**Product:** a six-axis industrial robot arm, complete with its tool for handling sacks, ready to bolt down.

**Who needs it**
- Integrators who build palletising lines for mills, feed works and cement works. They order a year's robots on one frame contract and judge them by uptime.
- Lifting sacks by hand injures people, and the sacks arrive lying at random.

**What it must do**
- Carry 210 kg at the flange, tool included, centred up to 200 mm in front of it, so that a line can later change to bigger grippers.
- Find sacks of up to 50 kg without an operator and pick them up from above.
- Set them down anywhere from 0.3 to 2.0 m above the floor, 2.0 m from the axis about which the robot turns.
- Work all round itself, with no blind sector.
- Move every joint at 100 degrees/s or more.
- Run two shifts a day.
- Stay where it is, loaded, when the power fails.
- Have a mechanical stop on each of the three main joints that ends an overrun at full speed and load.

**Where it works**
- Indoors, in abrasive dust, hosed down weekly: IP65.
- On a concrete pad 1.3 m square.
- At most 2,000 kg complete, for the customer's lift truck.

**What it connects to**
- Tools with a face to ISO 9409-1-125-6-M10.
- Our existing control cabinet: 400 V three-phase and 24 V.
- Factory air at 6 bar.

**Business**
- 1,000 a year.
- A mid-priced product: cost matters, but a stopped line costs the customer more.
- We are a foundry and machine shop. We can cut gear teeth but can neither grind nor hone them.

The designer's answer:

**How high the shoulder has to be**

The sack tool decides the arm's size. With a suction head that slides on the tool, I need about 0.81 m from flange to lip with the head out, and another 0.215 m up to the wrist's centre. To put a sack on a 2.0 m stack, the wrist must therefore be 3.03 m above the floor, 2.0 m from the turning axis.

I set the shoulder 330 mm out from that axis and 645 mm above the mounting face, with a link of 1,150 and a forearm of 1,220, offset by 115. That gives 2.375 m from shoulder to wrist. With the robot on the floor, the wrist's place over the stack is √(1.67² + 2.38²) = 2.91 m from the shoulder, which is out of reach. I could lengthen the arm by half a metre, but at 2,060 N that adds over 1 kN m to the shoulder in every stretched pose. A pedestal 1.0 m high brings the distance down to 2.17 m and adds nothing to the joints. It also houses the vacuum blower.

**Who carries the weight at the shoulder**

The worst case is the stretched, level arm. The load gives 2,060 N × 2.79 m = 5.7 kN m. With my mass estimates the wrist adds 1.7, the forearm 2.1 and the link 0.9, so A2 sees about 10.4 kN m. Through 234:1 at 85 % that asks 52 N m of the motor, all shift long. A 180 mm motor gives 26 N m.

Instead of doubling the motor I add a hydropneumatic cylinder that pulls on a lug of the link, 216 mm from the axis. Its 60 mm bore and 36 mm rod leave 1,810 mm², so 171 bar pulls with 31 kN and gives about 6.4 kN m. The motor is left with some 4 kN m of the 5.15 that it can hold. The same motor then serves A1, A2 and A3.

A3 is tighter. The load takes 2,060 × 1.64 = 3.4 kN m and the wrist 0.9, out of 4.9. That settles two things. The forearm is cast in aluminium A356, while column, link and wrist are ductile iron. And the A4 and A5 motors, about 9 kg each, sit behind the elbow and drive two concentric shafts through toothed belts, 22 to 56 teeth. In the wrist they would add 0.2 kN m to A3 and stand in the way of the sacks. A third concentric shaft for A6 isn't worth its bearings, so that motor stands upright on the swing housing and drives through three spur gears. The price is a cable that must follow A4 and A5.

At the wrist, 2,060 N × 0.415 m = 0.85 kN m stands against 1.1.

**Reducers and gears**

All six reducers are bought cycloidal units, which also contain the joints' main bearings. A1 has a 75 mm bore with a steel tube through it, so twelve separate leads rise through the middle and simply twist. A cable outside the column would have to wrap round it.

I make six fast gears: four pinions, an idler and a wheel, in 16MnCr5. At up to 16 m/s they need honed flanks, which our shop can't do, so we hob and harden them and send them out for honing. The mitre gears are bought.

**A full turn, and still a stop**

A fixed stop on A1 would cost about 16 degrees, from the widths of the column's lug and the stop. I use a slider with a horn, which the lug pushes 43 mm along a guide on the base. At the lug's radius of 293 mm that is 8 degrees each way, and the range becomes ±180, just a full turn. Behind the slider is a steel crush buffer. I estimate 8.2 kJ in the stretched, loaded arm at top speed. A buffer that gives 50 mm would take 135 kN × 0.05 m = 6.75 kJ and leave the rest to friction in the guide. Mine gives 67 mm and takes 9.0 kJ, a tenth more than the arm brings, though not what a motor that still drives would add. For that it is 97 mm long instead of 72, and the 25 mm come off the slider's travel, which would otherwise allow ±185.

**Castings**

Column, link and forearm are hollow, with bosses, seats and cable ways on all sides. As weldments they would be dozens of plates to jig, weld and stress-relieve, a thousand times a year. Cored sand castings give them in one piece. The walls are 13 to 16 mm, the sides are drafted, and only the seats are milled. The swing housing has a closed gear room and bosses that face several ways, so it is cast in a stack of printed sand cores.

Aluminium needs care under screws. Sixteen M16 hold the forearm to the A3 reducer, and a steel ring 9.53 thick spreads their load.

The pedestal is welded from stock square tube. Its 38.1 mm deck is milled 3.1 deep after welding, so that the base sits flat.

**The sack tool**

A 3D camera on the tool's side finds the sacks. Fingers would need free sides, which sacks in a layer don't have, so I lift by vacuum. The lip's opening is an oval of 280 × 170 mm, and 0.3 bar on it holds 1,240 N, 2.5 times a 50 kg sack. An air cylinder moves the head through 200 mm on two 20 mm rods. The frame is slotted aluminium profile and laser-cut plate, which the integrator can rearrange.

**Cables and hoses**

The leads of A3 to A6 share a conduit up the link and loop round the elbow. A6's leads go on in a smaller conduit. A4 winds up to 450 mm of it round the forearm's nose, and a sprung saddle on the elbow holds 490 mm for that. The vacuum hose runs outside, where it can be changed quickly.

**Assembly and service**

The A1 reducer is screwed to the column and the base to the reducer, and this turret is bolted to the pedestal. The link comes with both its reducers fitted. The forearm is screwed on through the A3 motor's opening, then come shafts, wrist, belts and swing housing, and last the counterbalance and the tool. Each motor comes off by four screws. The belts are hooked on and checked through plugged windows. Each axis has a sprung pin and a notch for zeroing.

**Check against the brief**

- 210 kg, 200 mm in front: met on A2 by the sums above. A3 has only about 0.6 kN m left for the forearm's own weight, and A4 and A5 rest on a reducer rating that the supplier must confirm, so these are to be tested.
- Finding sacks: to be tested. Holding 50 kg: met on paper, to be tested on dusty sacks.
- Stacking from 0.3 to 2.0 m at 2.0 m: met by the bare arm, with the wrist 1.70 and 2.17 m from the shoulder, out of 2.375; a sack 0.15 m thick adds 0.1 m at the top. The hose and tool narrow the joints' ranges, so the outermost places are to be tested with them fitted.
- No blind sector: met by the bare arm, which turns 360 degrees. The vacuum hose passes A1 outside the column and allows less, so with the sack tool this is missed. Before release the hose, and the sleeve with air and 24 V beside it, need a longer loop that follows a full turn, and it must be checked that this catches on neither arm nor pedestal.
- 100 degrees/s: met in short moves; A3 is the slowest at 112. The motors give their rated torque only up to half speed.
- Two shifts: A2's holding torque is below the motor's rating; life is to be tested.
- Power failure: met for the arm, missed for a sack on the vacuum tool, which drops when the blower stops, as there is no vacuum store. Before release the tool needs a catch that closes under the sack once it hangs clear of the others, holds it without power and opens again just above the layer. While it is open a sack can still fall, but only a short way. The 50 N m brake holds 50 × 234 = 11.7 kN m at A2, enough even if the counterbalance loses its gas. A wrist brake of 12 N m holds about 1.8 kN m at A5.
- Stops: A1 isn't shown yet. Its buffer takes 9.0 kJ against the arm's 8.2, but a motor still driving at its rated 5 kN m adds 5 × 0.067 / 0.293 = 1.1, and friction in the guide is not a safe help. The buffer must crush at a higher force, for which lug, slider and guide have to be worked out, and then be tested. A2 and A3 miss: their polyurethane buffers take a slow overrun only, as do A5's. Before release they need steel crush buffers too, sized for the arm's energy at full speed and load, which may cost some range. All buffers are renewed after a crash.
- IP65: to be tested. The reducers have lip seals and O-rings, the connector housing a gasket. The belt case, its bearing plate and the A3 motor's plate have no seals at their joints or under their three motors, and must get them before that test.
- Pad: met, the feet cover 1,098 × 988 mm. The filter beside them brings the width to 1,274 mm, and higher up the vacuum hose bows out beyond the pad.
- Mass: met, 1,640 kg by estimate.
- Tool face: met, with six M10 on a 125 mm circle, an 80 mm recess and a 10 mm dowel.
- 400 V, 24 V and 6 bar: met, as motors and blower are rated for 400 V, brakes, camera and valves for 24 V, and the cylinder runs on 6 bar.
- Price: not costed.

Two weak spots stay open. The wrist reducers are only 190 mm across, and 1,100 N m is more than catalogue units of that size give, so the supplier must confirm it, or the wrist needs larger units. The elbow's conduit bends to about 2.2 diameters at the very ends of A3, and will wear there first; it needs a wider loop, or A3 a shorter range.

A leak in the counterbalance I don't accept. On its gauge a slow one would show only to someone who looks, and without gas the A2 brake has only 1.3 kN m to spare for halting a moving arm. So beside the gauge and the 330 bar rupture disc there is a pressure switch, which opens the cabinet's stop circuit at 70 bar. A sound cylinder stays above that, at some 90 bar in a fast move back to upright. With the link forward, 70 bar still gives 6.4 × 70 / 171 = 2.6 kN m, which leaves the brake 3.9 to spare. The switch's lead runs in the sleeve beside the vacuum hose.

None of the changes that I ask for before release is in the model yet: it still has the shorter loop of hose and sleeve, the tight elbow conduit, the 135 kN buffers on A1 and the polyurethane buffers on A2, A3 and A5, and it lacks the seals at the belt case and the A3 motor, and the catch under the sack.

design.py (build123d, millimetres) builds the pieces and their assembly, and ends with product, the parts list, where each made piece names the folder of its shop programs. Its other words: bodies: what moves as one, the first standing still; joins: how the copies of a body hold; joints: a tree, each at 0 in the pose drawn; loops: pins that close a linkage; couples: gears, screws, belts and cables; followers: pushed along until they touch; springs: their two ends; cables: drawn only; order: each copy with the way it comes from, and how far; show: about six seconds of the product at work; stands: false if it is held, hung or bolted down; mounted: what a wall, door or bench holds; pushed: stays until it is moved on; yearly: how many are made in a year; spec: the ratings, loads, sizes and flows of such a product; drives: what moves each axis; tools: tool points with their payload; tolerances: datums, sizes and fits that matter, by piece. Part 1 of 6:

FILE: design.py
"""Six-axis 210 kg robot arm on its pedestal, with a vacuum head for sacks and a 3D camera."""

import math
from dataclasses import dataclass, replace
from functools import cache

from build123d import *


# ---------------------------------------------------------------- axes and pose
PEDESTAL_H = 1000
SHOULDER_OUT, SHOULDER_UP = 330, 645
LINK_L, ELBOW_UP, FOREARM_L, FLANGE_OUT = 1150, 115, 1220, 215
POSE = {"A1": 92, "A2": -85, "A3": 91, "A4": 0, "A5": 84, "A6": 2}
LIMITS = {"A1": (-180, 180), "A2": (-140, -5), "A3": (-120, 168), "A4": (-350, 350), "A5": (-125, 125), "A6": (-350, 350)}
SPEEDS = {"A1": 120, "A2": 115, "A3": 112, "A4": 179, "A5": 172, "A6": 220}
ZERO = {"A1": -25, "A2": -120, "A3": 110, "A4": 0, "A5": 0, "A6": 0}  # where the gauge pins drop into their notches
SLIP, RUN, TIGHT = 0.1, 0.06, 0.04  # off or on a shaft's diameter: spigots, running fits, press fits
SNUG, KEYED, DOWELLED = 0.01, 0.02, 0.02  # interference of a bearing's rings; play of a hub on a motor's keyed shaft; off a dowel's hole

# ---------------------------------------------------------------- standard sizes
PITCH = {3: 0.5, 4: 0.7, 5: 0.8, 6: 1, 8: 1.25, 10: 1.5, 12: 1.75, 16: 2, 20: 2.5, 24: 3}
TAP_DRILL = {3: 2.5, 4: 3.3, 5: 4.2, 6: 5, 8: 6.8, 10: 8.5, 12: 10.2, 16: 14, 20: 17.5, 24: 21}
CLEAR_DRILL = {3: 3.4, 4: 4.5, 5: 5.5, 6: 6.6, 8: 9, 10: 11, 12: 13.5, 16: 17.5, 24: 25}
CAP_HEAD = {3: (5.5, 2.5), 4: (7, 3), 5: (8.5, 4), 6: (10, 5), 8: (13, 6), 10: (16, 8), 12: (18, 10), 16: (24, 14)}  # ISO 4762: head, key
BUTTON_HEAD = {8: (14, 5, 4.4, 0.7, 6)}  # ISO 7380: head, key, height, rim, flat top
BEARINGS = {"6004": (20, 42, 12), "6005": (25, 47, 12), "6010": (50, 80, 16), "61906": (30, 47, 9), "61908": (40, 62, 12), "61818": (90, 115, 13)}
CIRCLIPS = {25: (23.9, 1.3, 1.2, 3), 42: (44.5, 1.85, 1.75, -4.1), 50: (47, 2.15, 2, 5.1)}  # DIN 471, 42 DIN 472: groove's diameter and width, thickness, radial width
FINE, SPOT, DRAFT = 1.5, 2, 1.5  # pitch of hydraulic ports (ISO 9974-1), oil plugs (DIN 908), level glass and panel threads; depth of a spot face in a cast wall; degrees of draft
PLUG_STUD, EYEBOLT, EYE_BOSS = (16, 9), (16, 27), (38, 46)  # thread and its length: oil plugs; DIN 580 eyebolts, 700 kg each, which are in only for lifting; their bosses
WAYS = {"+X": ((1, 0, 0), (0, 1, 0)), "-X": ((-1, 0, 0), (0, -1, 0)), "+Y": ((0, 1, 0), (-1, 0, 0)),
        "-Y": ((0, -1, 0), (1, 0, 0)), "+Z": ((0, 0, 1), (1, 0, 0)), "-Z": ((0, 0, -1), (1, 0, 0))}
CUT = Mode.SUBTRACT


def facing(way, x=0, y=0, z=0):
    """A place at x, y, z whose own z looks that way."""
    return Location(Plane((x, y, z), z_dir=WAYS[way][0], x_dir=WAYS[way][1]))


def polar(radius, angle):
    return radius * math.cos(math.radians(angle)), radius * math.sin(math.radians(angle))


def lean(height):
    """How far a drafted wall of that height leans."""
    return height * math.tan(math.radians(DRAFT))


def ring(d, count, start=0):
    return [polar(d / 2, start + 360 * k / count) for k in range(count)]


def quarters(d, angles):
    return [polar(d / 2, 90 * k + a) for k in range(4) for a in angles]


def corners(x, y):
    return [(x, y), (-x, y), (-x, -y), (x, -y)]


@dataclass(frozen=True)
class Drilled:
    """A hole into the face at that place; tap is the size of its thread, fine its pitch if that isn't coarse."""
    at: Location
    d: float
    depth: float
    tap: float = 0
    tap_depth: float = 0
    reamed: bool = False
    through: bool = False
    fine: float = 0
    sink: float = 0

    @property
    def mouth(self):
        """The countersink's diameter."""
        return (self.tap or self.d) + 0.6 if self.tap or self.reamed else self.sink


def tapped(at, size, engaged, fine=0):
    pitch = fine or PITCH[size]
    return Drilled(at, size - fine if fine else TAP_DRILL[size], math.ceil(engaged + 4.5 * pitch), size, engaged + 2 * pitch, fine=fine)


def oil_port(at, engaged=PLUG_STUD[1]):
    return tapped(at, PLUG_STUD[0], engaged, FINE)


def eye_thread(at):
    return tapped(at, *EYEBOLT)


def groove(d, floor, z, width):
    """Four corners of a turned outline."""
    return [(d / 2, z), (floor / 2, z), (floor / 2, z + width), (d / 2, z + width)]


def journal(bearing):
    return BEARINGS[bearing][0] + SNUG


def radial(angle, radius, z):
    """A place that looks away from the z axis."""
    return Rot(Z=angle) * facing("+X", radius, 0, z)


@dataclass(frozen=True)
class Screws:
    """Screws whose heads bear on seat; their thread takes hold grip below it."""
    size: int
    length: int
    grip: float
    seat: Location
    points: list

    def places(self, frame=Location(), down=0):
        return [frame * self.seat * Pos(x, y, -down) for x, y in self.points]

    def on(self, frame):
        return replace(self, seat=frame * self.seat)

    def clear(self, stock=0):
        return [Drilled(at, CLEAR_DRILL[self.size], self.grip + stock + 1, through=True) for at in self.places()]

    def pilots(self, top, stock=0):
        """The same holes from the top face, before they are counterbored."""
        rise = top - self.seat.position.Z
        return [replace(hole, at=hole.at * Pos(0, 0, rise), depth=hole.depth + rise) for hole in self.clear(stock)]

    def tapped(self, through=0):
        return [tapped(at, self.size, through or self.length - self.grip) for at in self.places(down=self.grip)]


# ---------------------------------------------------------------- servomotors: flange face at z = 0, shaft toward -z
@dataclass(frozen=True)
class Plug:
    d: int
    length: int
    thread: int
    pitch: float
    lead: int  # its cable's diameter


MAIN_PLUG, WRIST_PLUG, RESOLVER_PLUG = Plug(46, 70, 40, 1.5, 17), Plug(27, 58, 23, 1, 11), Plug(21, 48, 17, 1, 7)


@dataclass(frozen=True)
class Motor:
    square: int
    flange_t: int
    body_l: int
    length: int
    spigot_d: float
    shaft_d: int
    shaft_l: int
    key: tuple  # DIN 6885: width, its top from the axis
    screws: Screws
    rated: float  # N m
    peak: float
    plugs: tuple  # power, resolver


MAIN_MOTOR = Motor(180, 18, 215, 255, 114.3, 32, 56, (10, 19), Screws(12, 35, 18, Pos(0, 0, 18), ring(200, 4, 45)), 26, 70, (MAIN_PLUG, RESOLVER_PLUG))
WRIST_MOTOR = Motor(110, 13, 195, 215, 95, 22, 55, (6, 13.5), Screws(8, 25, 13, Pos(0, 0, 13), ring(130, 4, 45)), 9.5, 26, (WRIST_PLUG, RESOLVER_PLUG))
MOTOR_WALL, SPIGOT_L, KEY_SPAN, KEY_PLAY, HUB_TOP = 10, 3, (-48, -10), 0.3, -7
SET_SCREW, HUB_SCREW = (6, 8, -20), (5, 6)  # in a pinion: size, length, z; in a pulley or mitre gear


# ---------------------------------------------------------------- cycloidal reducers: carrier face at z = 0, depths toward -z
@dataclass(frozen=True)
class Reducer:
    flange_d: int
    flange: tuple  # depths of the case flange's faces
    body_d: int
    case: tuple  # depths of the case's ends
    carrier_d: int
    bore: float
    race: tuple  # main bearings: bore, outside, width
    discs: tuple  # depths between which the discs run
    pins: tuple  # count, circle, diameter
    throw: float
    posts: tuple  # circle of the posts and cranks, their holes in the discs
    case_screws: Screws
    carrier_screws: Screws
    spur: tuple = ()  # module, teeth of the input, teeth of a crank

    @property
    def ratio(self):
        return 1 + self.pins[0] * self.spur[2] / self.spur[1] if self.spur else self.pins[0] - 1

    @property
    def gear_plane(self):
        return -self.case[1] - 17, -self.case[1] - 3


@dataclass(frozen=True)
class Splines:
    module: float
    teeth: int

    @property
    def tip(self):
        return self.module * (self.teeth / 2 + 0.9)

    @property
    def neck(self):
        """The radius at which the hob runs out."""
        return self.module * (self.teeth / 2 - 1.3)


A3_CIRCLE, A3_FLOOR, A3_RING = ring(168, 18, 10), 25, (116, 196, 9.53)  # the steel ring spreads 90 kN a screw on the aluminium; friction then holds 18000 N m
A3_DOWELS, A3_DOWEL = A3_CIRCLE[4::9], (16, 40, 17)  # diameter, length, depth in the carrier
A3_DIAMOND = (3.5, 11)  # their heads' lands and width; the spigot centres the forearm, and they only clock it
A1_GEAR = Reducer(490, (20, 110), 390, (12, 136), 330, 75, (316, 368, 22), (60, 106), (52, 352, 12), 2.4, (222, 60),
                  Screws(16, 50, 27, Pos(0, 0, -83), ring(445, 18)), Screws(16, 55, 28, Pos(0, 0, 28), ring(280, 12, 15)), (2, 51, 60))
A2_GEAR = Reducer(400, (45, 72), 340, (30, 136), 300, 56, (260, 316, 22), (62, 106), (52, 300, 10), 2, (148.5, 52),
                  Screws(16, 50, 27, Pos(0, 0, -45), ring(370, 20)), Screws(16, 50, 28, Pos(0, 0, 28), quarters(250, (-21, -7, 7, 21))), (1.5, 18, 81))
A3_GEAR = Reducer(330, (40, 63), 280, (24, 126), 250, 52, (212, 258, 20), (56, 98), (52, 244, 8), 1.6, (123.75, 44),
                  Screws(12, 40, 23, Pos(0, 0, -40), ring(304, 20)),
                  Screws(16, 60, A3_FLOOR + A3_RING[2], Pos(0, 0, A3_FLOOR + A3_RING[2]), [at for at in A3_CIRCLE if at not in A3_DOWELS]), (1.25, 18, 81))
WRIST_GEAR = Reducer(190, (18, 36), 152, (6, 68), 140, 62, (120, 142, 11), (26, 52), (60, 134, 4), 0.8, (104, 20),
                     Screws(8, 30, 18, Pos(0, 0, -18), quarters(172, (-13, 0, 13))), Screws(12, 25, 9, Pos(0, 0, 9), ring(104, 6)))
A4_CARRIER_SCREWS = Screws(12, 85, 68, facing("-Z", z=-68), ring(104, 6))  # from behind, through the posts
A4_CASE_SCREWS = replace(WRIST_GEAR.case_screws, length=40)  # into aluminium
WRIST_PILOT = (80, 4)
A1_NOTCH = (38, 37, 32)  # width, height, access hole
A1_PAD, A1_SEAL_SCREWS = (251, (95, 115)), ring(379, 18, 10)  # radius and arc; heads under the case
A1_DRAIN, CENTRE_SHOULDER = Rot(Z=30) * Pos(140, 0), 96  # in the carrier; between the centre gear's two bearings
A3_SEAT = (114, 198)  # the faced ring of the forearm's floor
A1_STAGE = (2.5, 27, 99)  # module, pinion, centre gear
A1_MOTOR_BACK = A1_STAGE[0] * (A1_STAGE[1] + A1_STAGE[2]) / 2
A6_STAGE = (2, 22, 50)  # module, pinion, idler and wheel
BIG_SPLINE, PULLEY_SPLINE, SMALL_SPLINE = Splines(1, 46), Splines(1, 25), Splines(1, 22)
INPUT_SPLINE, INPUT_HUB, INPUT_NOSE = (-62, -38), 38, 8  # the socket in an eccentric; the hub of the gear that is screwed onto it; the depth of its other end
WHEEL_SPAN, WHEEL_RECESS = (-84, -72), (30, -76)
STUB = [(4.5, -75.5), (SMALL_SPLINE.tip, -75.5, 1), (SMALL_SPLINE.tip, INPUT_SPLINE[1], 1), (4.5, INPUT_SPLINE[1])]
END_WASHER = (8.4, 26, 4)  # hardened, so that it bridges a bore without dishing
MITRE = (2.5, 32, 28, 52)  # module, teeth, toe and back from the apex
RELIEFS = {"A2": 228, "A3": 126, "rear": 72}  # cast below the machined faces
PULLEY_TEETH, BELT_PITCH, PULLEY_W, BELT_W, PULLEY_HUB = (22, 56), 8, 24, 21, (38, 44)  # a motor pulley's hub: diameter, length over all
CORD, GROOVE, GLAND = 3, (4.2, 2.4), 2.5  # O-rings: their groove's width, its depth in a face, their height between shaft and bore
SEAL_LEAD = (3, 20)  # length and angle of the cone that leads an O-ring into its bore
SEALED_SEAT = SPIGOT_L + GROOVE[1]  # a motor's seat with an O-ring under the spigot

# ---------------------------------------------------------------- pedestal: z from the floor
PEDESTAL_W, PEDESTAL_D = 1010, 900
LEG, RAIL, TUBE_WALL = 152.4, 127, 6.35  # nearest stock tubes
DECK_T, FOOT_T, SHELF_T, FOOT_W = 35, 19.05, 9.53, 240
DECK_PLATE, DECK_SEAT, DECK_WAY = 38.1, (770, 770, 30), 200  # the base's seat is milled into the plate after welding
LOW_RAIL_Z = 500
LEG_X, LEG_Y = (PEDESTAL_W - LEG) / 2, (PEDESTAL_D - LEG) / 2
LEG_L = PEDESTAL_H - DECK_T - FOOT_T
RAIL_OUT = 5  # rails stand this far outside the legs' middles
RAIL_ZS = (PEDESTAL_H - DECK_T - RAIL / 2, LOW_RAIL_Z)
SHELF_Z, SHELF_W = LOW_RAIL_Z - RAIL / 2 - SHELF_T, 680
BLOWER_AT = Pos(20, -150, SHELF_T)
BLOWER_SCREWS = Screws(8, 16, 8, Pos(0, 0, 8), corners(60, 100))
FILTER_PLATE = (180, 600)
FILTER_PLATE_AT = facing("+X", LEG_X + RAIL_OUT + RAIL / 2, 20, 660)
FILTER_AT = Pos(0, 75, SHELF_T)
FILTER_D, FILTER_H, FILTER_OUT, FILTER_NECK = 200, 270, 112, 35
BLOWER_INLET = facing("+X", 200, 0, 40)
FILTER_PORTS = [facing(way, 0, side * (FILTER_H / 2 + FILTER_NECK), FILTER_OUT) for way, side in (("-Y", -1), ("+Y", 1))]
FILTER_SCREWS = Screws(8, 16, 7, Pos(0, 0, 7), [(-70, 150), (70, 150), (-70, -150), (70, -150)])

# ---------------------------------------------------------------- base: z from the mounting face, connectors toward +x
BASE_W, BASE_CORNER, BASE_FOOT, BASE_WALL = 754, 60, 28, 14
BASE_ROWS = [(BASE_FOOT, 368, 210), (168, 282, 108), (200, 240, 96)]  # z, a face from the axis, half its width
A1_FACE, BASE_WAY = 195, 90
BASE_WINDOW = (140, 72, 112)  # width, height, z of its middle
BASE_WASHER, BOLT_SPOT, SCREW_SPOT = (25, 44, 4), 48, 28  # spot faces of the base's bolts and of the A1 carrier's screws
BOLT_GRIP = BASE_FOOT - SPOT + BASE_WASHER[2]
BASE_BOLTS = Screws(24, 60, BOLT_GRIP, Pos(0, 0, BOLT_GRIP), corners(340, 285) + corners(285, 340))
BASE_PINS, BASE_PIN = [(325, 325), (-325, -325)], (16, 13, 12, 12)  # DIN 6321, one round and one flattened: head and shank, each across and long
BASE_DIAMOND, BASE_PIN_ZONE = (3.5, 11), 0.12  # the flattened head, a running fit: its lands and width; the position of its holes in base and deck, from the round pin's
TOWER_X, TOWER_W, TOWER_H = (256, 377), 360, 262
COVER_AT, COVER, HAND_HOLE = Pos(sum(TOWER_X) / 2, 0, TOWER_H), (119, 356, 3.04), (80, 280)
COVER_SCREWS = Screws(6, 12, COVER[2], Pos(0, 0, COVER[2]), corners(45, 168))
GASKET_T = 2
HOUSING_AT = facing("+X", TOWER_X[1] + GASKET_T, 0, 135)
HOUSING_W, HOUSING_H, HOUSING_WALL, HOUSING_DEPTHS = 316, 254, 6, (150, 62)
GASKET = [(TOWER_W - 2, HOUSING_H), (HOUSING_W - 20, HOUSING_H - 20)]  # outside, window
HOUSING_SCREWS = Screws(8, 25, 12, Pos(0, 0, 10), corners(169, 95))
HOUSING_SLOPE = Pos(0, 0, sum(HOUSING_DEPTHS) / 2) * Rot(X=math.degrees(math.atan2(HOUSING_DEPTHS[1] - HOUSING_DEPTHS[0], HOUSING_H)))
SOCKETS_X = 95
MOTOR_SOCKET_AT = HOUSING_SLOPE * Pos(SOCKETS_X, 58) * Rot(Z=90)  # Han 32B cut-out
MOTOR_SOCKET_HOLE, MOTOR_SOCKET_SCREWS = (82, 70), Screws(5, 12, 4, Pos(0, 0, 4), corners(55, 32.5))
DATA_SOCKET_AT = HOUSING_SLOPE * Pos(SOCKETS_X, -35)
CONDUIT_D, WRIST_CONDUIT_D = 42, 23
ENTRY_AT, ENTRY = facing("+X", TOWER_X[1], 0, 80), (220, 80, 25)  # the harness's way through the tower's wall: width, height, corner
# Each lead through A1: its diameter, its place in the grommet, its place in the tube and in the clamp on the column.
HARNESS = {"A1 power": (MAIN_PLUG.lead, (22, -16), (-12, 19)), "A2 power": (MAIN_PLUG.lead, (82, -16), (20, -9)), "A3 power": (MAIN_PLUG.lead, (52, -16), (-22, 1)),
           "A4 power": (WRIST_PLUG.lead, (22, 14), (-17, -18)), "A5 power": (WRIST_PLUG.lead, (52, 14), (-5, -25)), "A6 power": (WRIST_PLUG.lead, (82, 14), (8, -24)),
           **{f"A{k + 1} resolver": (RESOLVER_PLUG.lead, (18 * k - 92, -14), at) for k, at in enumerate([(8, 25), (22, 14), (-6, 0), (-6, -11), (4, 6), (4, -5)])}}
IN_CONDUIT = {"A3 power": (0, 9), "A4 power": (-11, -2), "A5 power": (0, -6), "A6 power": (11, -2),
              "A3 resolver": (-12, 7.5), "A4 resolver": (-8, -11), "A5 resolver": (0, -15), "A6 resolver": (8, -11)}
KINDS, IN_WRIST_CONDUIT = ("power", "resolver"), (3.5, -5.5)
HARNESS_LOOP = [(235, 85, 135), (80, 195, 160), (-100, 215, 185), (-205, 105, 270), (-100, 0, 360)]  # its slack in the base: x, y, heading
EARTH_ATS = [facing("+Y", 320, TOWER_W / 2, TOWER_H) * Rot(X=-DRAFT) * Pos(0, -132) * Rot(Z=-45), Pos(440, 400, DECK_PLATE - DECK_T) * Rot(Z=90)]  # on the base and on the deck
EARTH_SCREW = Screws(8, 16, 2, Pos(0, 0, 2), [(0, 0)])
BOARD_SIZE, BOARD_T, SPACER_L = (160, 100), 1.6, 12
RESOLVER_PLUGS, DATA_PLUG_XY = [(25 * k - 62.5, -35) for k in range(6)], (60, 38)
BOARD_AT = facing("+X", TOWER_X[1] + SPACER_L, 0, 185)
BOARD_SCREWS = Screws(3, 6, BOARD_T, Pos(0, 0, BOARD_T), corners(74, 44) + [(0, 44), (0, -44)])
TUBE_SPAN, TUBE_BORE = (165, 418), 69.85
CABLE_TUBE = [(TUBE_BORE / 2, TUBE_SPAN[0]), ((A1_GEAR.bore - RUN) / 2, TUBE_SPAN[0]), ((A1_GEAR.bore - RUN) / 2, TUBE_SPAN[1], 1), (TUBE_BORE / 2, TUBE_SPAN[1])]
TUBE_BUSH = (64, 80, 6)  # bore, outside and height of the rounded lip at the tube's foot
# The column's lug pushes the trailing stop along its guide, and past 180 degrees into a steel crush buffer,
# which halts the stretched, loaded arm from top speed
STOP_AT, STOP_GUIDE, STOP_TRAVEL = Pos(0, 293, A1_FACE), (480, 80, 50), 43
STOP_BUFFER, STOP_CRUSH, CRUSH_WALL = 97, 67, 3  # length of the buffer at each end of the pocket, how far it gives, and its wall
STOP_FOOT, HORN_T, HORN_R = (130, 44, 36), 30, 12
HORN = [(42, STOP_FOOT[2]), (16, 112), (16, 140, 3)]  # half width, z
STOP_POCKET = (2 * (STOP_TRAVEL + STOP_BUFFER) + STOP_FOOT[0], STOP_FOOT[1] + 0.3, STOP_FOOT[2] + 0.2, 10)  # length, width, height, corner
STOP_SLOT = (2 * (STOP_TRAVEL + STOP_CRUSH + HORN[0][0] + HORN_R), HORN_T + 0.6)
STOP_SCREWS = Screws(10, 70, STOP_GUIDE[2], Pos(0, 0, STOP_GUIDE[2]), [at for x in (20, 60, 222) for at in corners(x, 30.5)])
STOP_DOWELS, STOP_DOWEL, STOP_PAD = [(-222, 0), (222, 0)], (16, 40), (STOP_GUIDE[0] + 4, STOP_GUIDE[1] + 4)
STOP_LUG, STOP_LUG_Z = [(215, 72), (270, 24), (305, 24)], (311, 351)  # on the column, blended into its skirt: radius and half width

# ---------------------------------------------------------------- column: z from the mounting face, the arm toward -y
A1_AT = facing("-Z", z=A1_FACE)
SKIRT_Z, ROOF_Z, A1_SEAT = A1_FACE + A1_GEAR.flange[1], 380, 412
SKIRT = [(0, SKIRT_Z), (244, SKIRT_Z), (244, 352), (234, 374), (205, 396), (0, 396)]
A1_MOTOR_AT = Pos(0, A1_MOTOR_BACK, A1_SEAT) * Rot(Z=180)
TUBE_SEAL, PINION_SEAL, A4_SEAL, SPINDLE_SEAL = (75, 100, 10), (30, 52, 8), (50, 72, 8), (30, 40, 7)  # DIN 3760: bore, outside, width
CHEEK_AT = facing("+X", 0, -SHOULDER_OUT, SHOULDER_UP)
HOOD_X, HOOD_H, HOOD_TOP, HOOD_MIDDLE, HOOD_WALL = 6, 262, 240, (-60, 490), 16
HOOD = [(-520, 640, 1.9), (-465, 774, 1.85), (-330, 829, 1.8), (-196, 778, 1.7), (-80, 695, 2), (80, 662, 2.7), (280, 655, 2), (440, 672, 1.35),
        (495, 615, 1.3), (450, 545, 1.45), (325, 445, 2.3), (205, 345, 2.6), (0, 285, 3), (-200, 340, 2.4), (-335, 422, 2.3), (-460, 505, 2.1)]  # y, z, fullness
MOUTH = (-318, 627, 164, 144, -55)  # y, z, half axes, slant
WELL = (111, -82, 268, 404)  # half width, from y to y, floor
MOTOR_PAD, TUBE_BOSS, A1_PINION_WAY, SCREW_RING = 176, 124, 100, 278  # the ring is faced for the A2 carrier's screws
SADDLE_X = (-134, -112)  # a second cheek and two ribs lead the counterbalance's pull into the skirt
SADDLE = [(-70, 385), (-70, 440), (-30, 440), (430, 652), (464, 596), (340, 440), (200, 325), (150, 325), (150, 385)]
SADDLE_RIBS = [[(270, 575), (432, 650), (440, 632), (270, 554)], [(200, 329), (338, 442), (461, 597), (446, 608), (325, 456), (200, 356)]]
CONDUIT_CLIP, CONDUIT_OUT = Pos(-190, -105, 394) * Rot(Z=132), 30
CLAMP_AT, CLAMP_H, CLAMP_SCREWS = Pos(0, 0, A1_SEAT), 28, Screws(5, 16, 6, Pos(0, 0, 6), ring(112, 4, 45))
OIL_LEVEL = 365  # half way up the teeth of the motor's pinion
SIGHT_GLASS, SKIRT_PAD, HOOD_PAD = radial(-150, 246, OIL_LEVEL), radial(-112, 247, 331), facing("+X", HOOD_TOP + 4, -70, 490)
SIDE_WINDOW = (150, 545, 190, 110)  # y, z, width, height
A2_STOP_R, A2_STOP_X, A2_LINK_ARC, A2_COLUMN_ARC = (204, 228), (-96, -30), (70, 186), (281, 370)
BUFFER, BUFFER_SCREWS = (24, 56, 30), Screws(6, 16, 5, Pos(0, 0, 5), [(0, -16), (0, 16)])  # like the others, it is renewed after a crash
PIVOT, BALANCER_X, LUG = (440, 620), -195, (216, 12)  # y, z on the column; y, z on the link
POST_AT, POST_H = Pos(36, 440, 680), 110
HOSE_POST = [(0, -16), (5, -16, 1), (5, -3.5), (3.8, -3.5), (3.8, 0), (9, 0, 0.5), (9, POST_H, 1), (0, POST_H)]
POST_HOLE = tapped(Pos(0, 0, POST_H), 10, 12)

# ---------------------------------------------------------------- link arm: origin on A2
# z, outer x, inner x, half width, outer and inner chamfer along x, chamfer along y, edge radius
LINK_ROWS = [(0, -384, -124, 156, 95, 40, 42, 22), (290, -393, -151, 133, 100, 44, 41, 22), (575, -388, -162, 114, 98, 40, 38, 22),
             (860, -369, -161, 111, 88, 37, 36, 22), (LINK_L, -322, -160, 146, 58, 34, 36, 22)]
LINK_WALL = 14
A2_AT = facing("+X")
A3_X = -85
A3_AT = facing("+X", A3_X)
LINK_TOP = Pos(0, 0, LINK_L)
A2_HUB = [(200, -72), (200, -114), (186, -122), (184, -150), (161, -160), (159, -300)]  # radius, x
A3_HUB = [(165, -148), (165, -182), (155, -192), (151, -290), (128, -326)]
SCOOP = [(-410, 52), (-344, 32), (-276, -4), (-220, -66), (-186, -125), (-178, -200)]  # x, z
LINK_HOLE, CONDUIT_HOLE = (780, 45), 170  # z and diameter; diameter
CLIP_EAR = [(13, 0), (13, 40), (28, 58), (28, 84), (16, 84), (-13, 30), (-13, 0)]  # reaches over that hole, from the foot of the conduit's clip
A3_STOP_R, A3_LINK_ARC, A3_LUG_ARC, A3_LUG_ROOT = (170, 210), (325, 353), (213, 237), (202, 248)
A3_STOP_X, A3_LUG_X, A3_BUFFER = -123, (-157, -116), (40, 25)  # the link's stop ends there, the forearm's lug lies between these; diameter and height
LINK_CLIPS, HUB_BOSS = [facing("-X", -402, 0, 180), facing("-X", -368, 0, 950)], A2_AT * radial(230, 194, -156)

# ---------------------------------------------------------------- counterbalance: origin on the pivot, z toward the lug
# Filled to 110 bar with the link upright, it reaches 171 bar (205 in a fast move) and 31 kN with the link forward: 6400 N m. It holds 0.25 l of spare oil.
BURST = 330  # bar, of the rupture disc; the highest pulse, 224 bar at 50 C, is 68 % of it
BARREL_D, BARREL_BORE, BARREL_SPAN, ROD_D = 73.025, 60, (60, 394), 36
BARREL = [(BARREL_BORE / 2 + 2, BARREL_SPAN[0]), (BARREL_D / 2, BARREL_SPAN[0]), (BARREL_D / 2, BARREL_SPAN[1]), (BARREL_BORE / 2, BARREL_SPAN[1]),
          (BARREL_BORE / 2, BARREL_SPAN[0] + 6)]  # the piston goes in over the cone at the foot's end
FOOT_BLOCK, HEAD_SPAN, HEAD_BLOCK = (96, 45, 70), (386, 450), (96, 246)
EYE_R, EYE_W, EYE_L, EYE_BEARING = 44, 36, 85, (40, 62, 28, 22)  # GE 40: bore, outside, widths of the inner and outer ring
EYE_SHOULDER, EYE_SPACER = 56, (41.28, 48, 6)  # the spacer's bore, outside and length
TIE_RODS, TIE_ROD_L = corners(35, 35), 420  # class 10.9, drawn to 30 kN each
VESSEL_OUT, VESSEL_D, VESSEL_L = 97, 110, 185
ROD_SPAN, PISTON_L, PISTON_FLOOR = (-450, -EYE_L), 35, 23  # from the lug's pin
PISTON_Z, ROD_GROOVE = ROD_SPAN[0] - PISTON_FLOOR, (ROD_D - 2 * GLAND, ROD_SPAN[0] + 3, GROOVE[0])
PISTON_SCREW = Screws(16, 45, PISTON_FLOOR, facing("-Z", z=PISTON_Z), [(0, 0)])
PISTON_D, ROD_R = BARREL_BORE - 0.5, (ROD_D - SLIP) / 2
PISTON_GROOVES = [(56.9, 5, 4), (49, 15.4, 4.2), (56.9, 26, 4)]  # floor, z, width: an ISO 7425-1 seal between two ISO 10766 guide rings
PISTON = [(8.75, 0), (PISTON_D / 2, 0), *[corner for row in PISTON_GROOVES for corner in groove(PISTON_D, *row)], (PISTON_D / 2, PISTON_L, 1),
          (ROD_D / 2, PISTON_L, 1), (ROD_D / 2, PISTON_FLOOR), (8.75, PISTON_FLOOR)]
ROD_BUSH, ROD_SEAL, WIPER, ROD_WAY = (40, 412, 432), (44, 435, 441.3), (44, 445, 450), ROD_D + 0.3  # seats in the head: diameter, from z to z; the seal's is ISO 5597
ROD_RELIEF, RELIEF_R = (9.8, 7 - EYE_L), 1.2  # behind the thread, with a 30 degree flank
ROD_FLATS = (32, -EYE_L - 13, -EYE_L)  # across, from z to z: a spanner holds the rod here, clear of the wiper, while the eye is drawn to 300 N m (62 kN)
EYE_LOCK, EYE_LOCK_AT = (6, 6), facing("-X", -EYE_W / 2, 0, 18 - EYE_L)  # then a set screw locks it
PISTON_ROD = [(0, ROD_SPAN[0]), (ROD_R, ROD_SPAN[0], 1), *groove(2 * ROD_R, *ROD_GROOVE), (ROD_R, -EYE_L, 2), (ROD_RELIEF[0], -EYE_L),
              (ROD_RELIEF[0], ROD_RELIEF[1] - math.sqrt(3) * (12 - ROD_RELIEF[0])), (12, ROD_RELIEF[1]), (12, 32 - EYE_L, 2), (0, 32 - EYE_L)]
PIN_L, PIVOT_DEPTH = 95, 64
BARREL_SEAT, OIL_ROOM, OIL_WAY_Z = BARREL_D + 0.25, (56, ROD_BUSH[1]), 404
VESSEL_PORT, SMALL_PORT, PORT_STUD, BONDED_T = 18, 16, 12, 1.5  # threads, their length, the bonded seal under each
FOOT_VENT = Drilled(Pos(25, 0, BARREL_SPAN[0]), 4, 17)
FOOT_EYE = [(-EYE_R, FOOT_BLOCK[1] + 2), (-EYE_R, -18), (-18, -EYE_R), (18, -EYE_R), (EYE_R, -18), (EYE_R, FOOT_BLOCK[1] + 2)]
ROD_EYE = [(24, -EYE_L), (EYE_R, -20), (EYE_R, 18), (18, EYE_R), (-18, EYE_R), (-EYE_R, 18), (-EYE_R, -20), (-24, -EYE_L)]
BALANCER_PIN = [(0, -PIN_L), ((EYE_BEARING[0] - RUN) / 2, -PIN_L, 1), ((EYE_BEARING[0] - RUN) / 2, 0), (24, 0), (24, 8, 1), (0, 8)]
EYE_GAP = EYE_BEARING[2] / 2 + EYE_SPACER[2]
BOSS_X, LUG_X = BALANCER_X + EYE_GAP, (BALANCER_X - 82, BALANCER_X - EYE_GAP)
PIVOT_WEB, PIN_WASHER = BOSS_X + PIVOT_DEPTH + 16, (13, 45, 8)  # the washer is hardened, and bridges the pin's end to clamp the inner ring
PIVOT_SCREW = Screws(12, 40, 19, facing("+X", PIVOT_WEB, *PIVOT), [(0, 0)])
LUG_SCREW = Screws(12, 30, PIN_WASHER[2] + 1, facing("+X", BALANCER_X + EYE_BEARING[2] / 2 + PIN_WASHER[2], *LUG), [(0, 0)])
PIN_HOLE = tapped(facing("-Z", z=-PIN_L), 12, 21)

# ---------------------------------------------------------------- forearm: origin on A3
# y, from z to z, from x to x, lower and upper chamfer along z, chamfer along x, edge radius
FOREARM_ROWS = [(120, -25, 240, -80, 84, 40, 18, 16, 18), (-85, -82, 231, -82, 122, 56, 50, 40, 24), (-290, -58, 207, -80, 104, 44, 53, 40, 26),
                (-490, -48, 185, -75, 78, 31, 47, 35, 28), (-720, -46, 176, -72, 72, 26, 46, 32, 30), (-955, -42, 206, -91, 91, 40, 54, 50, 64)]
FOREARM_WALL, REAR_Y, RECESS_X, A3_PLATE_X, TUNNEL_D, BARREL_R = 13, 135, 42, (46, 66), 210, 134
PINION_WAY, SHAFT_WAY = 76, 60
GREASE_ROOM, FRONT_WALL = (136, -84), -100  # behind the A4 reducer, in its frame: diameter and floor; the wall that holds the seal
NOSE_ROW = (-978, -14, 200, -84, 84, 52, 52, 50, 64)
WRIST_AT = Pos(0, -FOREARM_L, ELBOW_UP)
A4_BACK = 200  # the A4 carrier's face behind the wrist centre
A4_AT = facing("-Y", y=A4_BACK)
A3_PLATE_SCREWS = Screws(8, 25, 11, Pos(0, 0, -9), ring(234, 8, 22.5))
A3_MOTOR_AT = facing("+X", A3_PLATE_X[1]) * Rot(Z=90)
A3_PLATE = [(MAIN_MOTOR.spigot_d / 2, -25), ((TUNNEL_D - SLIP) / 2, -25, 1), ((TUNNEL_D - SLIP) / 2, -20), (127, -20), (127, 0, 1), (MAIN_MOTOR.spigot_d / 2, 0, 0.5)]
REAR_AT = facing("+Y", 0, REAR_Y, ELBOW_UP)
REAR_OUTLINE = [(side * x, y) for side in (1, -1) for x, y in [(78, -88), (120.5, -5), (120.5, 150), (92, 172)][::side]]
REAR_PAD = [(59, 117), (-41, 117), (-41, -66), (40, -66), (59, -48)]
PLATE_T, CASE_H, CASE_WALL, CASE_FLOOR = 19.05, 73, 6, 8
CASE_TOP = PLATE_T + CASE_H
REAR_MOTORS, PULLEY_Z = [(57, 91), (-57, 91)], (23, 49)
# Each motor is clamped to a nut plate inside the case. They slide this far each way, and a jack screw draws them up to tension the belt; the motor's flange covers the slots.
TAKE_UP, REAR_SEAT, JACK_SPOT = 2.5, WRIST_MOTOR.spigot_d + 0.2, 13
NUT_PLATE, NUT_POCKET = (106, 68, 9.53), (110, 120, 10)  # square, bore, thickness; width, length, corner
REAR_MOTOR_SCREWS = replace(WRIST_MOTOR.screws, length=30, grip=WRIST_MOTOR.flange_t + CASE_FLOOR)
JACK_SCREW = Screws(5, 40, 25, facing("+Y", 0, NUT_PLATE[0] / 2 + 25, -CASE_FLOOR - NUT_PLATE[2] / 2), [(0, 0)])
BELT_WINDOWS, WINDOW_D = [facing(way, side * 119.7, 66, 48) * Rot(X=-DRAFT) for way, side in (("+X", 1), ("-X", -1))], 40  # to hook the belts on, and to pluck them
TAIL_Z, TAIL_FLOAT = 76, 0.5  # the inner shaft's bearing in the case
TAIL_RELIEF = (36, 1)  # diameter and depth, in the seat's floor, which meets the outer ring only
BEARING_PLATE_SCREWS = Screws(10, 25, 9, Pos(0, 0, 9), [(45, 100), (-25, 100), (30, -53), (-25, -53)])
BELT_CASE_SCREWS = Screws(8, 90, CASE_H, Pos(0, 0, CASE_TOP), [(0, 162), (110, 14), (-110, 14), (71, -77), (-71, -77)])
# At either end of A4 the A6 conduit lies round the forearm in one steep turn. It draws that length from a bight round a sprung saddle, which takes it back
RETRACTOR_AT, RETRACTOR, RETRACTOR_WALL = Pos(-66, -65, 236) * Rot(X=5), (168, 390, 31), 3
BIGHT_R, BIGHT_Y, RETRACTOR_STROKE, SADDLE_PEG = 3 * WRIST_CONDUIT_D, 108, 245, 12
RETRACTOR_SPRING, SPRING_XS, SPRING_SEAT = (1.8, 24, 470), (-20, 20), 25  # wire, outside, free length
RETRACTOR_SCREWS = Screws(8, 45, RETRACTOR[2], Pos(0, 0, RETRACTOR[2]), [(45, -170), (68, 182)])
TRUMPET = (WRIST_CONDUIT_D + 3, 58, 58, 3)  # throat, radius and angle of the flare, wall
LEAD_COMBS, COMB_XS, COMB_Z = (-60, 130), (-12, -28, 20, 4), RETRACTOR[2] + 8  # hold the A4 and A5 leads on its lid
FOREARM_CLIP = facing("-X", -88, -560, 110) * Rot(Z=90)

# ---------------------------------------------------------------- wrist: origin at its centre
NECK_ROWS = [(40, 54, 46), (105, 50, 40), (148, 53, 42), (177, 66, 64)]  # y, half width, half height
HEAD_X, HEAD_R, BEVEL_ROOM = 62, 77, (66, 45)  # the room's radius and its end in x
A5_X, NECK_FLANGE = -114, 144
A5_AT = facing("-X", A5_X)
SLEEVE_D, SLEEVE_FIT, SLEEVE_SPAN, SLEEVE_BAND = 62, 0.06, (66, 196), (150, 176)  # it is pressed in on this band only, clear of both bearings, whose outer rings slide in
SLEEVE_R, SLEEVE_FLOORS = (BEARINGS["6005"][1] + SNUG) / 2, (SLEEVE_SPAN[0] + BEARINGS["6005"][2], SLEEVE_SPAN[1] - BEARINGS["61906"][2])
BEARING_SLEEVE = [(SLEEVE_R, SLEEVE_SPAN[0], 0.5), (28, SLEEVE_SPAN[0], 0.5), (28, SLEEVE_BAND[0]), ((SLEEVE_D + SLEEVE_FIT) / 2, SLEEVE_BAND[0], 0.5), ((SLEEVE_D + SLEEVE_FIT) / 2, SLEEVE_BAND[1]),
                  (SLEEVE_D / 2 - 0.5, SLEEVE_BAND[1] + 1), (SLEEVE_D / 2 - 0.5, SLEEVE_SPAN[1], 0.5),
                  (SLEEVE_R, SLEEVE_SPAN[1], 0.5), (SLEEVE_R, SLEEVE_FLOORS[1]), (19.05, SLEEVE_FLOORS[1]), (19.05, SLEEVE_FLOORS[0]), (SLEEVE_R, SLEEVE_FLOORS[0])]
# An arm on the neck, between two groups of the A4 case screws, holds the A6 conduit outside the forearm's nose and the sweep of motor and tool
ANCHOR_AT = Pos(202, 234, 42) * Rot(Y=90)
ANCHOR_ARM = [(-56, -154), (-35, -154), (-35, -110), (-8, -78), (14, -18), (14, -4), (-14, -4), (-33, -76), (-56, -116)]
ANCHOR_ARM_T, ANCHOR_PAD = 18, (62, 30, 16)
ANCHOR_OUT, ANCHOR_SCREWS = 26, Screws(6, 20, 6, Pos(0, 0, 6), [(-24, 0), (24, 0)])
FLANGE_T = 22
A6_AT = facing("-Z", z=FLANGE_T - FLANGE_OUT)
A6_CASE_AT = A6_AT * Rot(Z=45)
A6_ANGLE, A6_SEAT, A6_PINION_WAY = -20, -50, 84
IDLER_XY = polar(A6_STAGE[0] * A6_STAGE[2], A6_ANGLE)
A6_MOTOR_XY = polar(A6_STAGE[0] * (3 * A6_STAGE[2] + A6_STAGE[1]) / 2, A6_ANGLE)
A6_MOTOR_AT = Pos(*A6_MOTOR_XY, A6_SEAT)
GEAR_CASE_Z, GEAR_ROOM_Z, GEAR_Z = (-135, -99), (-127, -105), (-121, -109)
IDLER_SEAT, IDLER_HUB, IDLER_BOSS, IDLER_HEAD = BEARINGS["6004"][1] - 2 * SNUG, (56, -3.5, 13.5), 24, 25  # the hub's diameter and ends
IDLER_BORE = [(IDLER_SEAT / 2, IDLER_HUB[1], 0.5), *groove(IDLER_SEAT, CIRCLIPS[42][0], -CIRCLIPS[42][1], CIRCLIPS[42][1]), (IDLER_SEAT / 2, BEARINGS["6004"][2]),
              (18.5, BEARINGS["6004"][2]), (18.5, IDLER_HUB[2])]
IDLER_PIN = [(0, GEAR_CASE_Z[0]), ((IDLER_HEAD - TIGHT) / 2, GEAR_CASE_Z[0]), ((IDLER_HEAD - TIGHT) / 2, GEAR_Z[0], 0.3), ((BEARINGS["6004"][0] - SNUG) / 2, GEAR_Z[0]),
             ((BEARINGS["6004"][0] - SNUG) / 2, GEAR_CASE_Z[1] - 1.5, 0.5), (0, GEAR_CASE_Z[1] - 1.5)]
IDLER_SCREW = Screws(8, 20, END_WASHER[2] + 1.5, Pos(0, 0, GEAR_CASE_Z[1] + END_WASHER[2]), [(0, 0)])  # draws the pin's head against the inner ring, and this against the roof
A5_STOP_R, A5_STOP_X, A5_STOP_ARC, A5_BUFFER = (122, 150), -76, (-13, 13), (25, 15)  # the swing housing's foot meets the buffers at 127 degrees
SUPPORT_X, SUPPORT_R, TRUNNION_D, TRUNNION_FLANGE = (64, 82), 44, 48, 76
CHEEK_R, CHEEK_T, CHEEK_RIM, CHEEK_ARC = 108, 22, 56, (-45, 225)
CHEEK_FOOT = [(side * x, y) for side in (1, -1) for x, y in [(84, -151), (84, -130), (66.5, -103)][::side]]
CHEEK_DOWELS, CHEEK_DOWEL = [(-64, -134), (64, -134)], (12, 40)
CHEEK_SCREWS = Screws(10, 30, 12, Pos(0, 0, 12), [(x, y) for x in (-38, 0, 38) for y in (-116, -138)])
TRUNNION_SCREWS = Screws(6, 20, 8, Pos(0, 0, 8), ring(63, 4, 45))
TRUNNION_AT = facing("+X", SUPPORT_X[1])
# The reducer alone locates A5. The trunnion's journal slides in its bearing, 1 mm each way, and its body has play in the ear, so that it finds the axis before its screws are tightened.
TRUNNION_JOURNAL, TRUNNION_PLAY = (BEARINGS["61908"][0] - KEYED, -33, -19), 0.4
TRUNNION = [(0, TRUNNION_JOURNAL[1]), (TRUNNION_JOURNAL[0] / 2, TRUNNION_JOURNAL[1], 1), (TRUNNION_JOURNAL[0] / 2, TRUNNION_JOURNAL[2]),
            ((TRUNNION_D - TRUNNION_PLAY) / 2, TRUNNION_JOURNAL[2], 0.5), ((TRUNNION_D - TRUNNION_PLAY) / 2, 0), (TRUNNION_FLANGE / 2, 0), (TRUNNION_FLANGE / 2, 8, 1), (0, 8)]
GEAR_SCREWS = [Screws(8, length, INPUT_SPLINE[1] - face + END_WASHER[2], facing("-Z", z=face - END_WASHER[2]), [(0, 0)])
               for length, face in ((60, A5_X + MITRE[2] + 4), (55, WHEEL_RECESS[1]))]  # hold the mitre gear and the A6 wheel on their eccentrics
WHEEL_SCREW = (GEAR_SCREWS[1].size, GEAR_SCREWS[1].length)  # has a button head, which turns clear of the gear room's cast roof
# ISO 9409-1-125-6-M10: spigot 160, recess 80 H7, dowel 10 H7
FLANGE_RECESS, FLANGE_DOWEL = (80, 8), polar(62.5, 45)
TOOL_FLANGE = [(0, -WRIST_PILOT[1]), ((WRIST_PILOT[0] - RUN) / 2, -WRIST_PILOT[1], 0.5), ((WRIST_PILOT[0] - RUN) / 2, 0), (80, 0, 1), (80, FLANGE_T, 1),
               (FLANGE_RECESS[0] / 2, FLANGE_T, 0.5), (FLANGE_RECESS[0] / 2, FLANGE_T - FLANGE_RECESS[1]), (0, FLANGE_T - FLANGE_RECESS[1])]
FLAG_FOOT, FLAG_R, FLAG_TOP, FLAG_T = (77, 12), 107, -25, 19.05  # the flat on the flange's rim and its height; the A6 notch's radius and z
FLAG = [(FLAG_FOOT[0], 0), (FLAG_R - 12, 0), (FLAG_R - 6, -6), (FLAG_R - 6, FLAG_TOP), (FLAG_R + 6, FLAG_TOP), (FLAG_R + 6, FLAG_FOOT[1]), FLAG_FOOT]
FLAG_AT, FLAG_SCREWS = Rot(Z=-25) * facing("-Y"), Screws(4, 45, FLAG_R + 6 - FLAG_FOOT[0], facing("+X", FLAG_R + 6, FLAG_FOOT[1] / 2), [(0, -5), (0, 5)])

# ---------------------------------------------------------------- wrist shafts: z runs backward from the wrist's centre, at their rear ends from the bearing plate
# Each is a tube with one end piece pressed in. Every journal is short and larger than the spline before it.
REAR_OUT, TUBE_L, PILOT_L = FOREARM_L + REAR_Y, 996, 40
A4_TUBE, A5_TUBE = (50.8, 38.1, 40), (28.575, 12.7, 18)  # outside, bore, seat of the end piece
A4_END_BORE, A4_LAND, A4_SEAL_Y = 31.75, (283, 302), 288
A4_JOINT, A4_JOURNAL = PULLEY_Z[0] + PULLEY_W - TUBE_L, (-6, 21)

A4_GROOVES = [(CIRCLIPS[50][0], z, CIRCLIPS[50][1]) for z in (-CIRCLIPS[50][1], BEARINGS["6010"][2])]
A4_SPLINES = [(A4_BACK - INPUT_SPLINE[1], A4_BACK + WRIST_GEAR.case[1]), (33, PULLEY_Z[0] + PULLEY_W)]
A4_SHAFT = [(A4_TUBE[2] / 2, A4_JOINT, 0.5), (A4_TUBE[0] / 2, A4_JOINT), (A4_TUBE[0] / 2, A4_JOURNAL[0]), (journal("6010") / 2, A4_JOURNAL[0]),
            *[corner for row in A4_GROOVES for corner in groove(journal("6010"), *row)], (journal("6010") / 2, A4_JOURNAL[1], 0.5),
            (BIG_SPLINE.neck, A4_JOURNAL[1]), (BIG_SPLINE.neck, A4_SPLINES[1][0]), (BIG_SPLINE.tip, A4_SPLINES[1][0]), (BIG_SPLINE.tip, A4_SPLINES[1][1], 1),
            (A4_TUBE[1] / 2, A4_SPLINES[1][1]), (A4_TUBE[1] / 2, A4_JOINT + PILOT_L + 2), (A4_TUBE[2] / 2, A4_JOINT + PILOT_L + 2)]
A4_NOSE = (42, 226)  # diameter and tip; its O-ring runs with the eccentric and keeps the reducer's grease out of the shaft and the belt case
A4_NOSE_GROOVE = (A4_NOSE[0] - 2 * GLAND, A4_NOSE[1] + 2.5, GROOVE[0])
A4_SHAFT_END = [(A4_END_BORE / 2, A4_NOSE[1]), ((A4_NOSE[0] - SLIP) / 2, A4_NOSE[1], 0.5), *groove(A4_NOSE[0] - SLIP, *A4_NOSE_GROOVE), ((A4_NOSE[0] - SLIP) / 2, A4_SPLINES[0][0]),
                (BIG_SPLINE.tip, A4_SPLINES[0][0], 1.5), (BIG_SPLINE.tip, A4_SPLINES[0][1]), (BIG_SPLINE.neck, A4_SPLINES[0][1]),
                (BIG_SPLINE.neck, A4_LAND[0] - 3), (BIG_SPLINE.tip, A4_LAND[0] - 3), (A4_SEAL[0] / 2, A4_LAND[0]), (A4_SEAL[0] / 2, A4_LAND[1]), (A4_TUBE[0] / 2, A4_LAND[1]),
                (A4_TUBE[0] / 2, REAR_OUT + A4_JOINT), ((A4_TUBE[2] + RUN) / 2, REAR_OUT + A4_JOINT), ((A4_TUBE[2] + RUN) / 2, REAR_OUT + A4_JOINT + PILOT_L, 1),
                (A4_END_BORE / 2, REAR_OUT + A4_JOINT + PILOT_L, 2.5)]
# The mitre gear has a spindle of its own in the wrist's neck, and the inner shaft plugs into its tail.
SPINDLE_SPLINE, SPINDLE_JOURNAL, SPINDLE_COLLAR = (MITRE[2] + 5, MITRE[3]), (62.5, SLEEVE_FLOORS[0] + 1), (34, 4)
SOCKET, CHIP_ROOM = (194, 218), (26.5, 190)  # from z to z; diameter and floor
SPINDLE_GROOVE = (CIRCLIPS[25][0], SLEEVE_SPAN[0] - CIRCLIPS[25][1], CIRCLIPS[25][1])
SPINDLE = [(0, SPINDLE_SPLINE[0]), (SMALL_SPLINE.tip, SPINDLE_SPLINE[0], 1), (SMALL_SPLINE.tip, MITRE[3]), (SMALL_SPLINE.neck, MITRE[3]), (SMALL_SPLINE.neck, SPINDLE_JOURNAL[0]),
           (SMALL_SPLINE.tip, SPINDLE_JOURNAL[0]), (journal("6005") / 2, SPINDLE_JOURNAL[0] + 0.6), *groove(journal("6005"), *SPINDLE_GROOVE), (journal("6005") / 2, SPINDLE_JOURNAL[1]), (14.5, SPINDLE_JOURNAL[1] + 4),
           (14.5, SLEEVE_FLOORS[1] - 3), (journal("61906") / 2, SLEEVE_FLOORS[1] - 1), (journal("61906") / 2, SLEEVE_SPAN[1]), (SPINDLE_COLLAR[0] / 2, SLEEVE_SPAN[1]),
           (SPINDLE_COLLAR[0] / 2, SLEEVE_SPAN[1] + SPINDLE_COLLAR[1]), (SPINDLE_SEAL[0] / 2, SLEEVE_SPAN[1] + SPINDLE_COLLAR[1]), (SPINDLE_SEAL[0] / 2, SOCKET[1], 1),
           (SMALL_SPLINE.tip - 1.95, SOCKET[1], 1.5), (SMALL_SPLINE.tip - 1.95, SOCKET[0]), (CHIP_ROOM[0] / 2, SOCKET[0]), (CHIP_ROOM[0] / 2, CHIP_ROOM[1]), (0, CHIP_ROOM[1])]
SHAFT_SPACER = (25.4, 29, SLEEVE_SPAN[0] - CIRCLIPS[25][2] - MITRE[3])  # bore, outside, length: leads the mitre gear's thrust into the bearing
A5_NOSE = CHIP_ROOM[1] + TAIL_FLOAT
A5_JOINT, A5_SPLINES, RUN_OUT = A5_NOSE + TUBE_L, [(SOCKET[0], SOCKET[1] - 1), (PULLEY_Z[1], TAIL_Z)], 15
A5_SHAFT = [(A5_TUBE[1] / 2, A5_NOSE), (SMALL_SPLINE.neck - 2, A5_NOSE), (SMALL_SPLINE.neck - 0.2, SOCKET[0]), (SMALL_SPLINE.tip, SOCKET[0] + 3), (SMALL_SPLINE.tip, A5_SPLINES[0][1]),
            (SMALL_SPLINE.neck, A5_SPLINES[0][1]), (SMALL_SPLINE.neck, A5_SPLINES[0][1] + RUN_OUT), (A5_TUBE[0] / 2, A5_SPLINES[0][1] + RUN_OUT, 1.5), (A5_TUBE[0] / 2, A5_JOINT),
            (A5_TUBE[2] / 2, A5_JOINT, 0.5), (A5_TUBE[2] / 2, A5_JOINT - PILOT_L - 2), (A5_TUBE[1] / 2, A5_JOINT - PILOT_L - 2)]
A5_SHAFT_END = [(0, A5_JOINT - REAR_OUT - PILOT_L), ((A5_TUBE[2] + TIGHT) / 2, A5_JOINT - REAR_OUT - PILOT_L, 1), ((A5_TUBE[2] + TIGHT) / 2, A5_JOINT - REAR_OUT),
                (A5_TUBE[0] / 2, A5_JOINT - REAR_OUT), (A5_TUBE[0] / 2, PULLEY_Z[1] - RUN_OUT), (PULLEY_SPLINE.neck, PULLEY_Z[1] - RUN_OUT), (PULLEY_SPLINE.neck, PULLEY_Z[1]),
                (PULLEY_SPLINE.tip, PULLEY_Z[1]), (PULLEY_SPLINE.tip, TAIL_Z, 0.5), (journal("6004") / 2, TAIL_Z), (journal("6004") / 2, TAIL_Z + BEARINGS["6004"][2], 0.5),
                (0, TAIL_Z + BEARINGS["6004"][2])]

# ---------------------------------------------------------------- zeroing: a gauge screwed on in place of the cap presses the sprung pin into a notch of the next link
GAUGE_D, GAUGE_SPAN, GAUGE_COLLAR, GAUGE_REACH, GAUGE_TRAVEL = 12, (-14, 13), (16, 3), 22, 5  # the reach is from the collar's seat to the notched face
GAUGE_BORES, GAUGE_SPRING, GAUGE_CLIP = (5, 8), (0.6, 7.4, -5, 14, 20), (4, 9, 0.7)  # spring: wire, outside, seat, fitted and free length; DIN 6799
CARTRIDGE = [(GAUGE_BORES[0] / 2, GAUGE_SPAN[0]), ((GAUGE_D + TIGHT) / 2, GAUGE_SPAN[0], 0.5), ((GAUGE_D + TIGHT) / 2, 0), (GAUGE_COLLAR[0] / 2, 0), (GAUGE_COLLAR[0] / 2, GAUGE_COLLAR[1]),
             *groove(GAUGE_D, 10.4, GAUGE_COLLAR[1], 2.5)[1:], (GAUGE_D / 2, GAUGE_SPAN[1], 0.7), (GAUGE_BORES[1] / 2, GAUGE_SPAN[1], 0.3),
             (GAUGE_BORES[1] / 2, GAUGE_SPRING[2]), (GAUGE_BORES[0] / 2, GAUGE_SPRING[2])]
GAUGE_STEM, GAUGE_HEAD = GAUGE_BORES[0] - 0.03, GAUGE_SPRING[2] + GAUGE_SPRING[3]
GAUGE_GROOVE = (GAUGE_CLIP[0], GAUGE_SPAN[0] - 0.75, 0.75)
GAUGE_PIN = [(0, 2.4 - GAUGE_REACH), (GAUGE_STEM / 2, 2.4 - GAUGE_REACH, GAUGE_STEM / 2 - 0.4), *groove(GAUGE_STEM, *GAUGE_GROOVE),
             (GAUGE_STEM / 2, GAUGE_HEAD), (3.85, GAUGE_HEAD), (3.85, GAUGE_HEAD + 3), (0, GAUGE_HEAD + 3)]
NOTCH_ANGLE = 150
CASE_NOTCH, FLAG_NOTCH, BACK_OFF = radial(NOTCH_ANGLE, WRIST_GEAR.flange_d / 2, -24), facing("-Y", FLAG_R, FLAG_TOP), Pos(0, 0, GAUGE_REACH)
A5_CASE_AT = Rot(X=ZERO["A5"] - 90) * A5_AT
CARTRIDGES = {"frame": radial(145, A1_PAD[0], 227) * BACK_OFF, "column": CHEEK_AT * radial(351, A2_HUB[0][0], -84) * BACK_OFF,  # A1 to A6, each on that link
              "forearm": A2_AT * radial(sum(A3_LUG_ARC) / 2, A3_GEAR.flange_d / 2, -137) * BACK_OFF, "wrist": A4_AT * CASE_NOTCH * BACK_OFF,
              "cheek": CASE_NOTCH * BACK_OFF, "swing": A6_AT * FLAG_AT * FLAG_NOTCH * BACK_OFF}
NOTCHES = {name: Drilled(at, 2, 4, sink=2 * (GAUGE_TRAVEL - 2)) for name, at in (
    ("A1", (Rot(Z=ZERO["A1"] - 90) * A1_AT).inverse() * CARTRIDGES["frame"] * BACK_OFF.inverse()),
    ("A2", (Pos(CHEEK_AT.position) * Rot(X=ZERO["A2"] + 90)).inverse() * CARTRIDGES["column"] * BACK_OFF.inverse()),
    ("A3", A3_AT.inverse() * Rot(X=ZERO["A3"] - 90) * CARTRIDGES["forearm"] * BACK_OFF.inverse()), ("wrist", CASE_NOTCH), ("A6", FLAG_NOTCH))}

# ---------------------------------------------------------------- where the small fittings screw in; A1 to A3 run in oil, the wrist's gears in grease
OIL_PLUGS = {"frame": [A1_AT * A1_DRAIN], "column": [Pos(-130, -110, 400), Pos(-165, 40, 400)],
             "link": [facing("-X", -176, 0, -90), facing("-X", -176, 60, -50), facing("-X", -248, -45, LINK_L - 55), facing("-X", -248, 0, LINK_L + 55)],
             "forearm": [WRIST_AT * A4_AT * radial(angle, 101, GREASE_ROOM[1] + 6) for angle in (90, 180)],
             "wrist": [Pos(0, 0, HEAD_R + 2)], "swing": [facing("-Z", *A6_MOTOR_XY, GEAR_CASE_Z[0])]}
# The turret is slung from the column's three eyebolts, the whole robot from these and the base's two, and link and forearm each from its own
EYEBOLTS = {"frame": [Pos(-x, y, BASE_FOOT) for x, y in BASE_PINS], "column": [Pos(-122, PIVOT[0], 686), Pos(28, 24 - SHOULDER_OUT, 828), Pos(60, 325, 658)],
            "link": [Pos(-196, 0, LINK_L + 188)], "forearm": [Pos(0, -430, 201)]}
# The conduit's clips are lined, and it can twist in them. On the link one holds it on the A3 axis; from there it loops outside the link to the forearm,
# at the one bearing that the link never reaches. The A6 conduit likewise loops round its motor and comes in along A5
CONDUIT_CLIPS = {"column": [CONDUIT_CLIP], "link": [facing("-Y", -344, CONDUIT_OUT, LINK_L - 28) * Rot(Z=60)],
                 "forearm": [facing("-X", -73, -310, 170) * Rot(X=-38) * Rot(Z=-15)]}
WRIST_CLIP, WRIST_CLIP_OUT, WRIST_EAR_T = Pos(226, 18, A6_SEAT - SPOT) * Rot(Z=90), 40, 14


def stop_faces(x, radii, arc):
    """Both ends of a stop that lies round the x axis."""
    return [facing("+X", x) * Rot(Z=angle) * facing(way, sum(radii) / 2) for angle, way in zip(arc, ("-Y", "+Y"))]


BUFFERS = stop_faces(sum(A2_STOP_X) / 2, A2_STOP_R, A2_LINK_ARC)
A3_BUFFERS = [LINK_TOP * at for at in stop_faces(A3_STOP_X - A3_BUFFER[0] / 2, A3_STOP_R, A3_LINK_ARC)]
A5_BUFFERS = stop_faces(A5_STOP_X + 13, A5_STOP_R, A5_STOP_ARC)

# ---------------------------------------------------------------- tool: origin on the flange face, z up
SHEET, TOP_T = 9.53, 19.05
TOOL_X, TOOL_Y, TOOL_TOP, FRAME_Z, BAND_H = 145, 100, 48, -335, 70
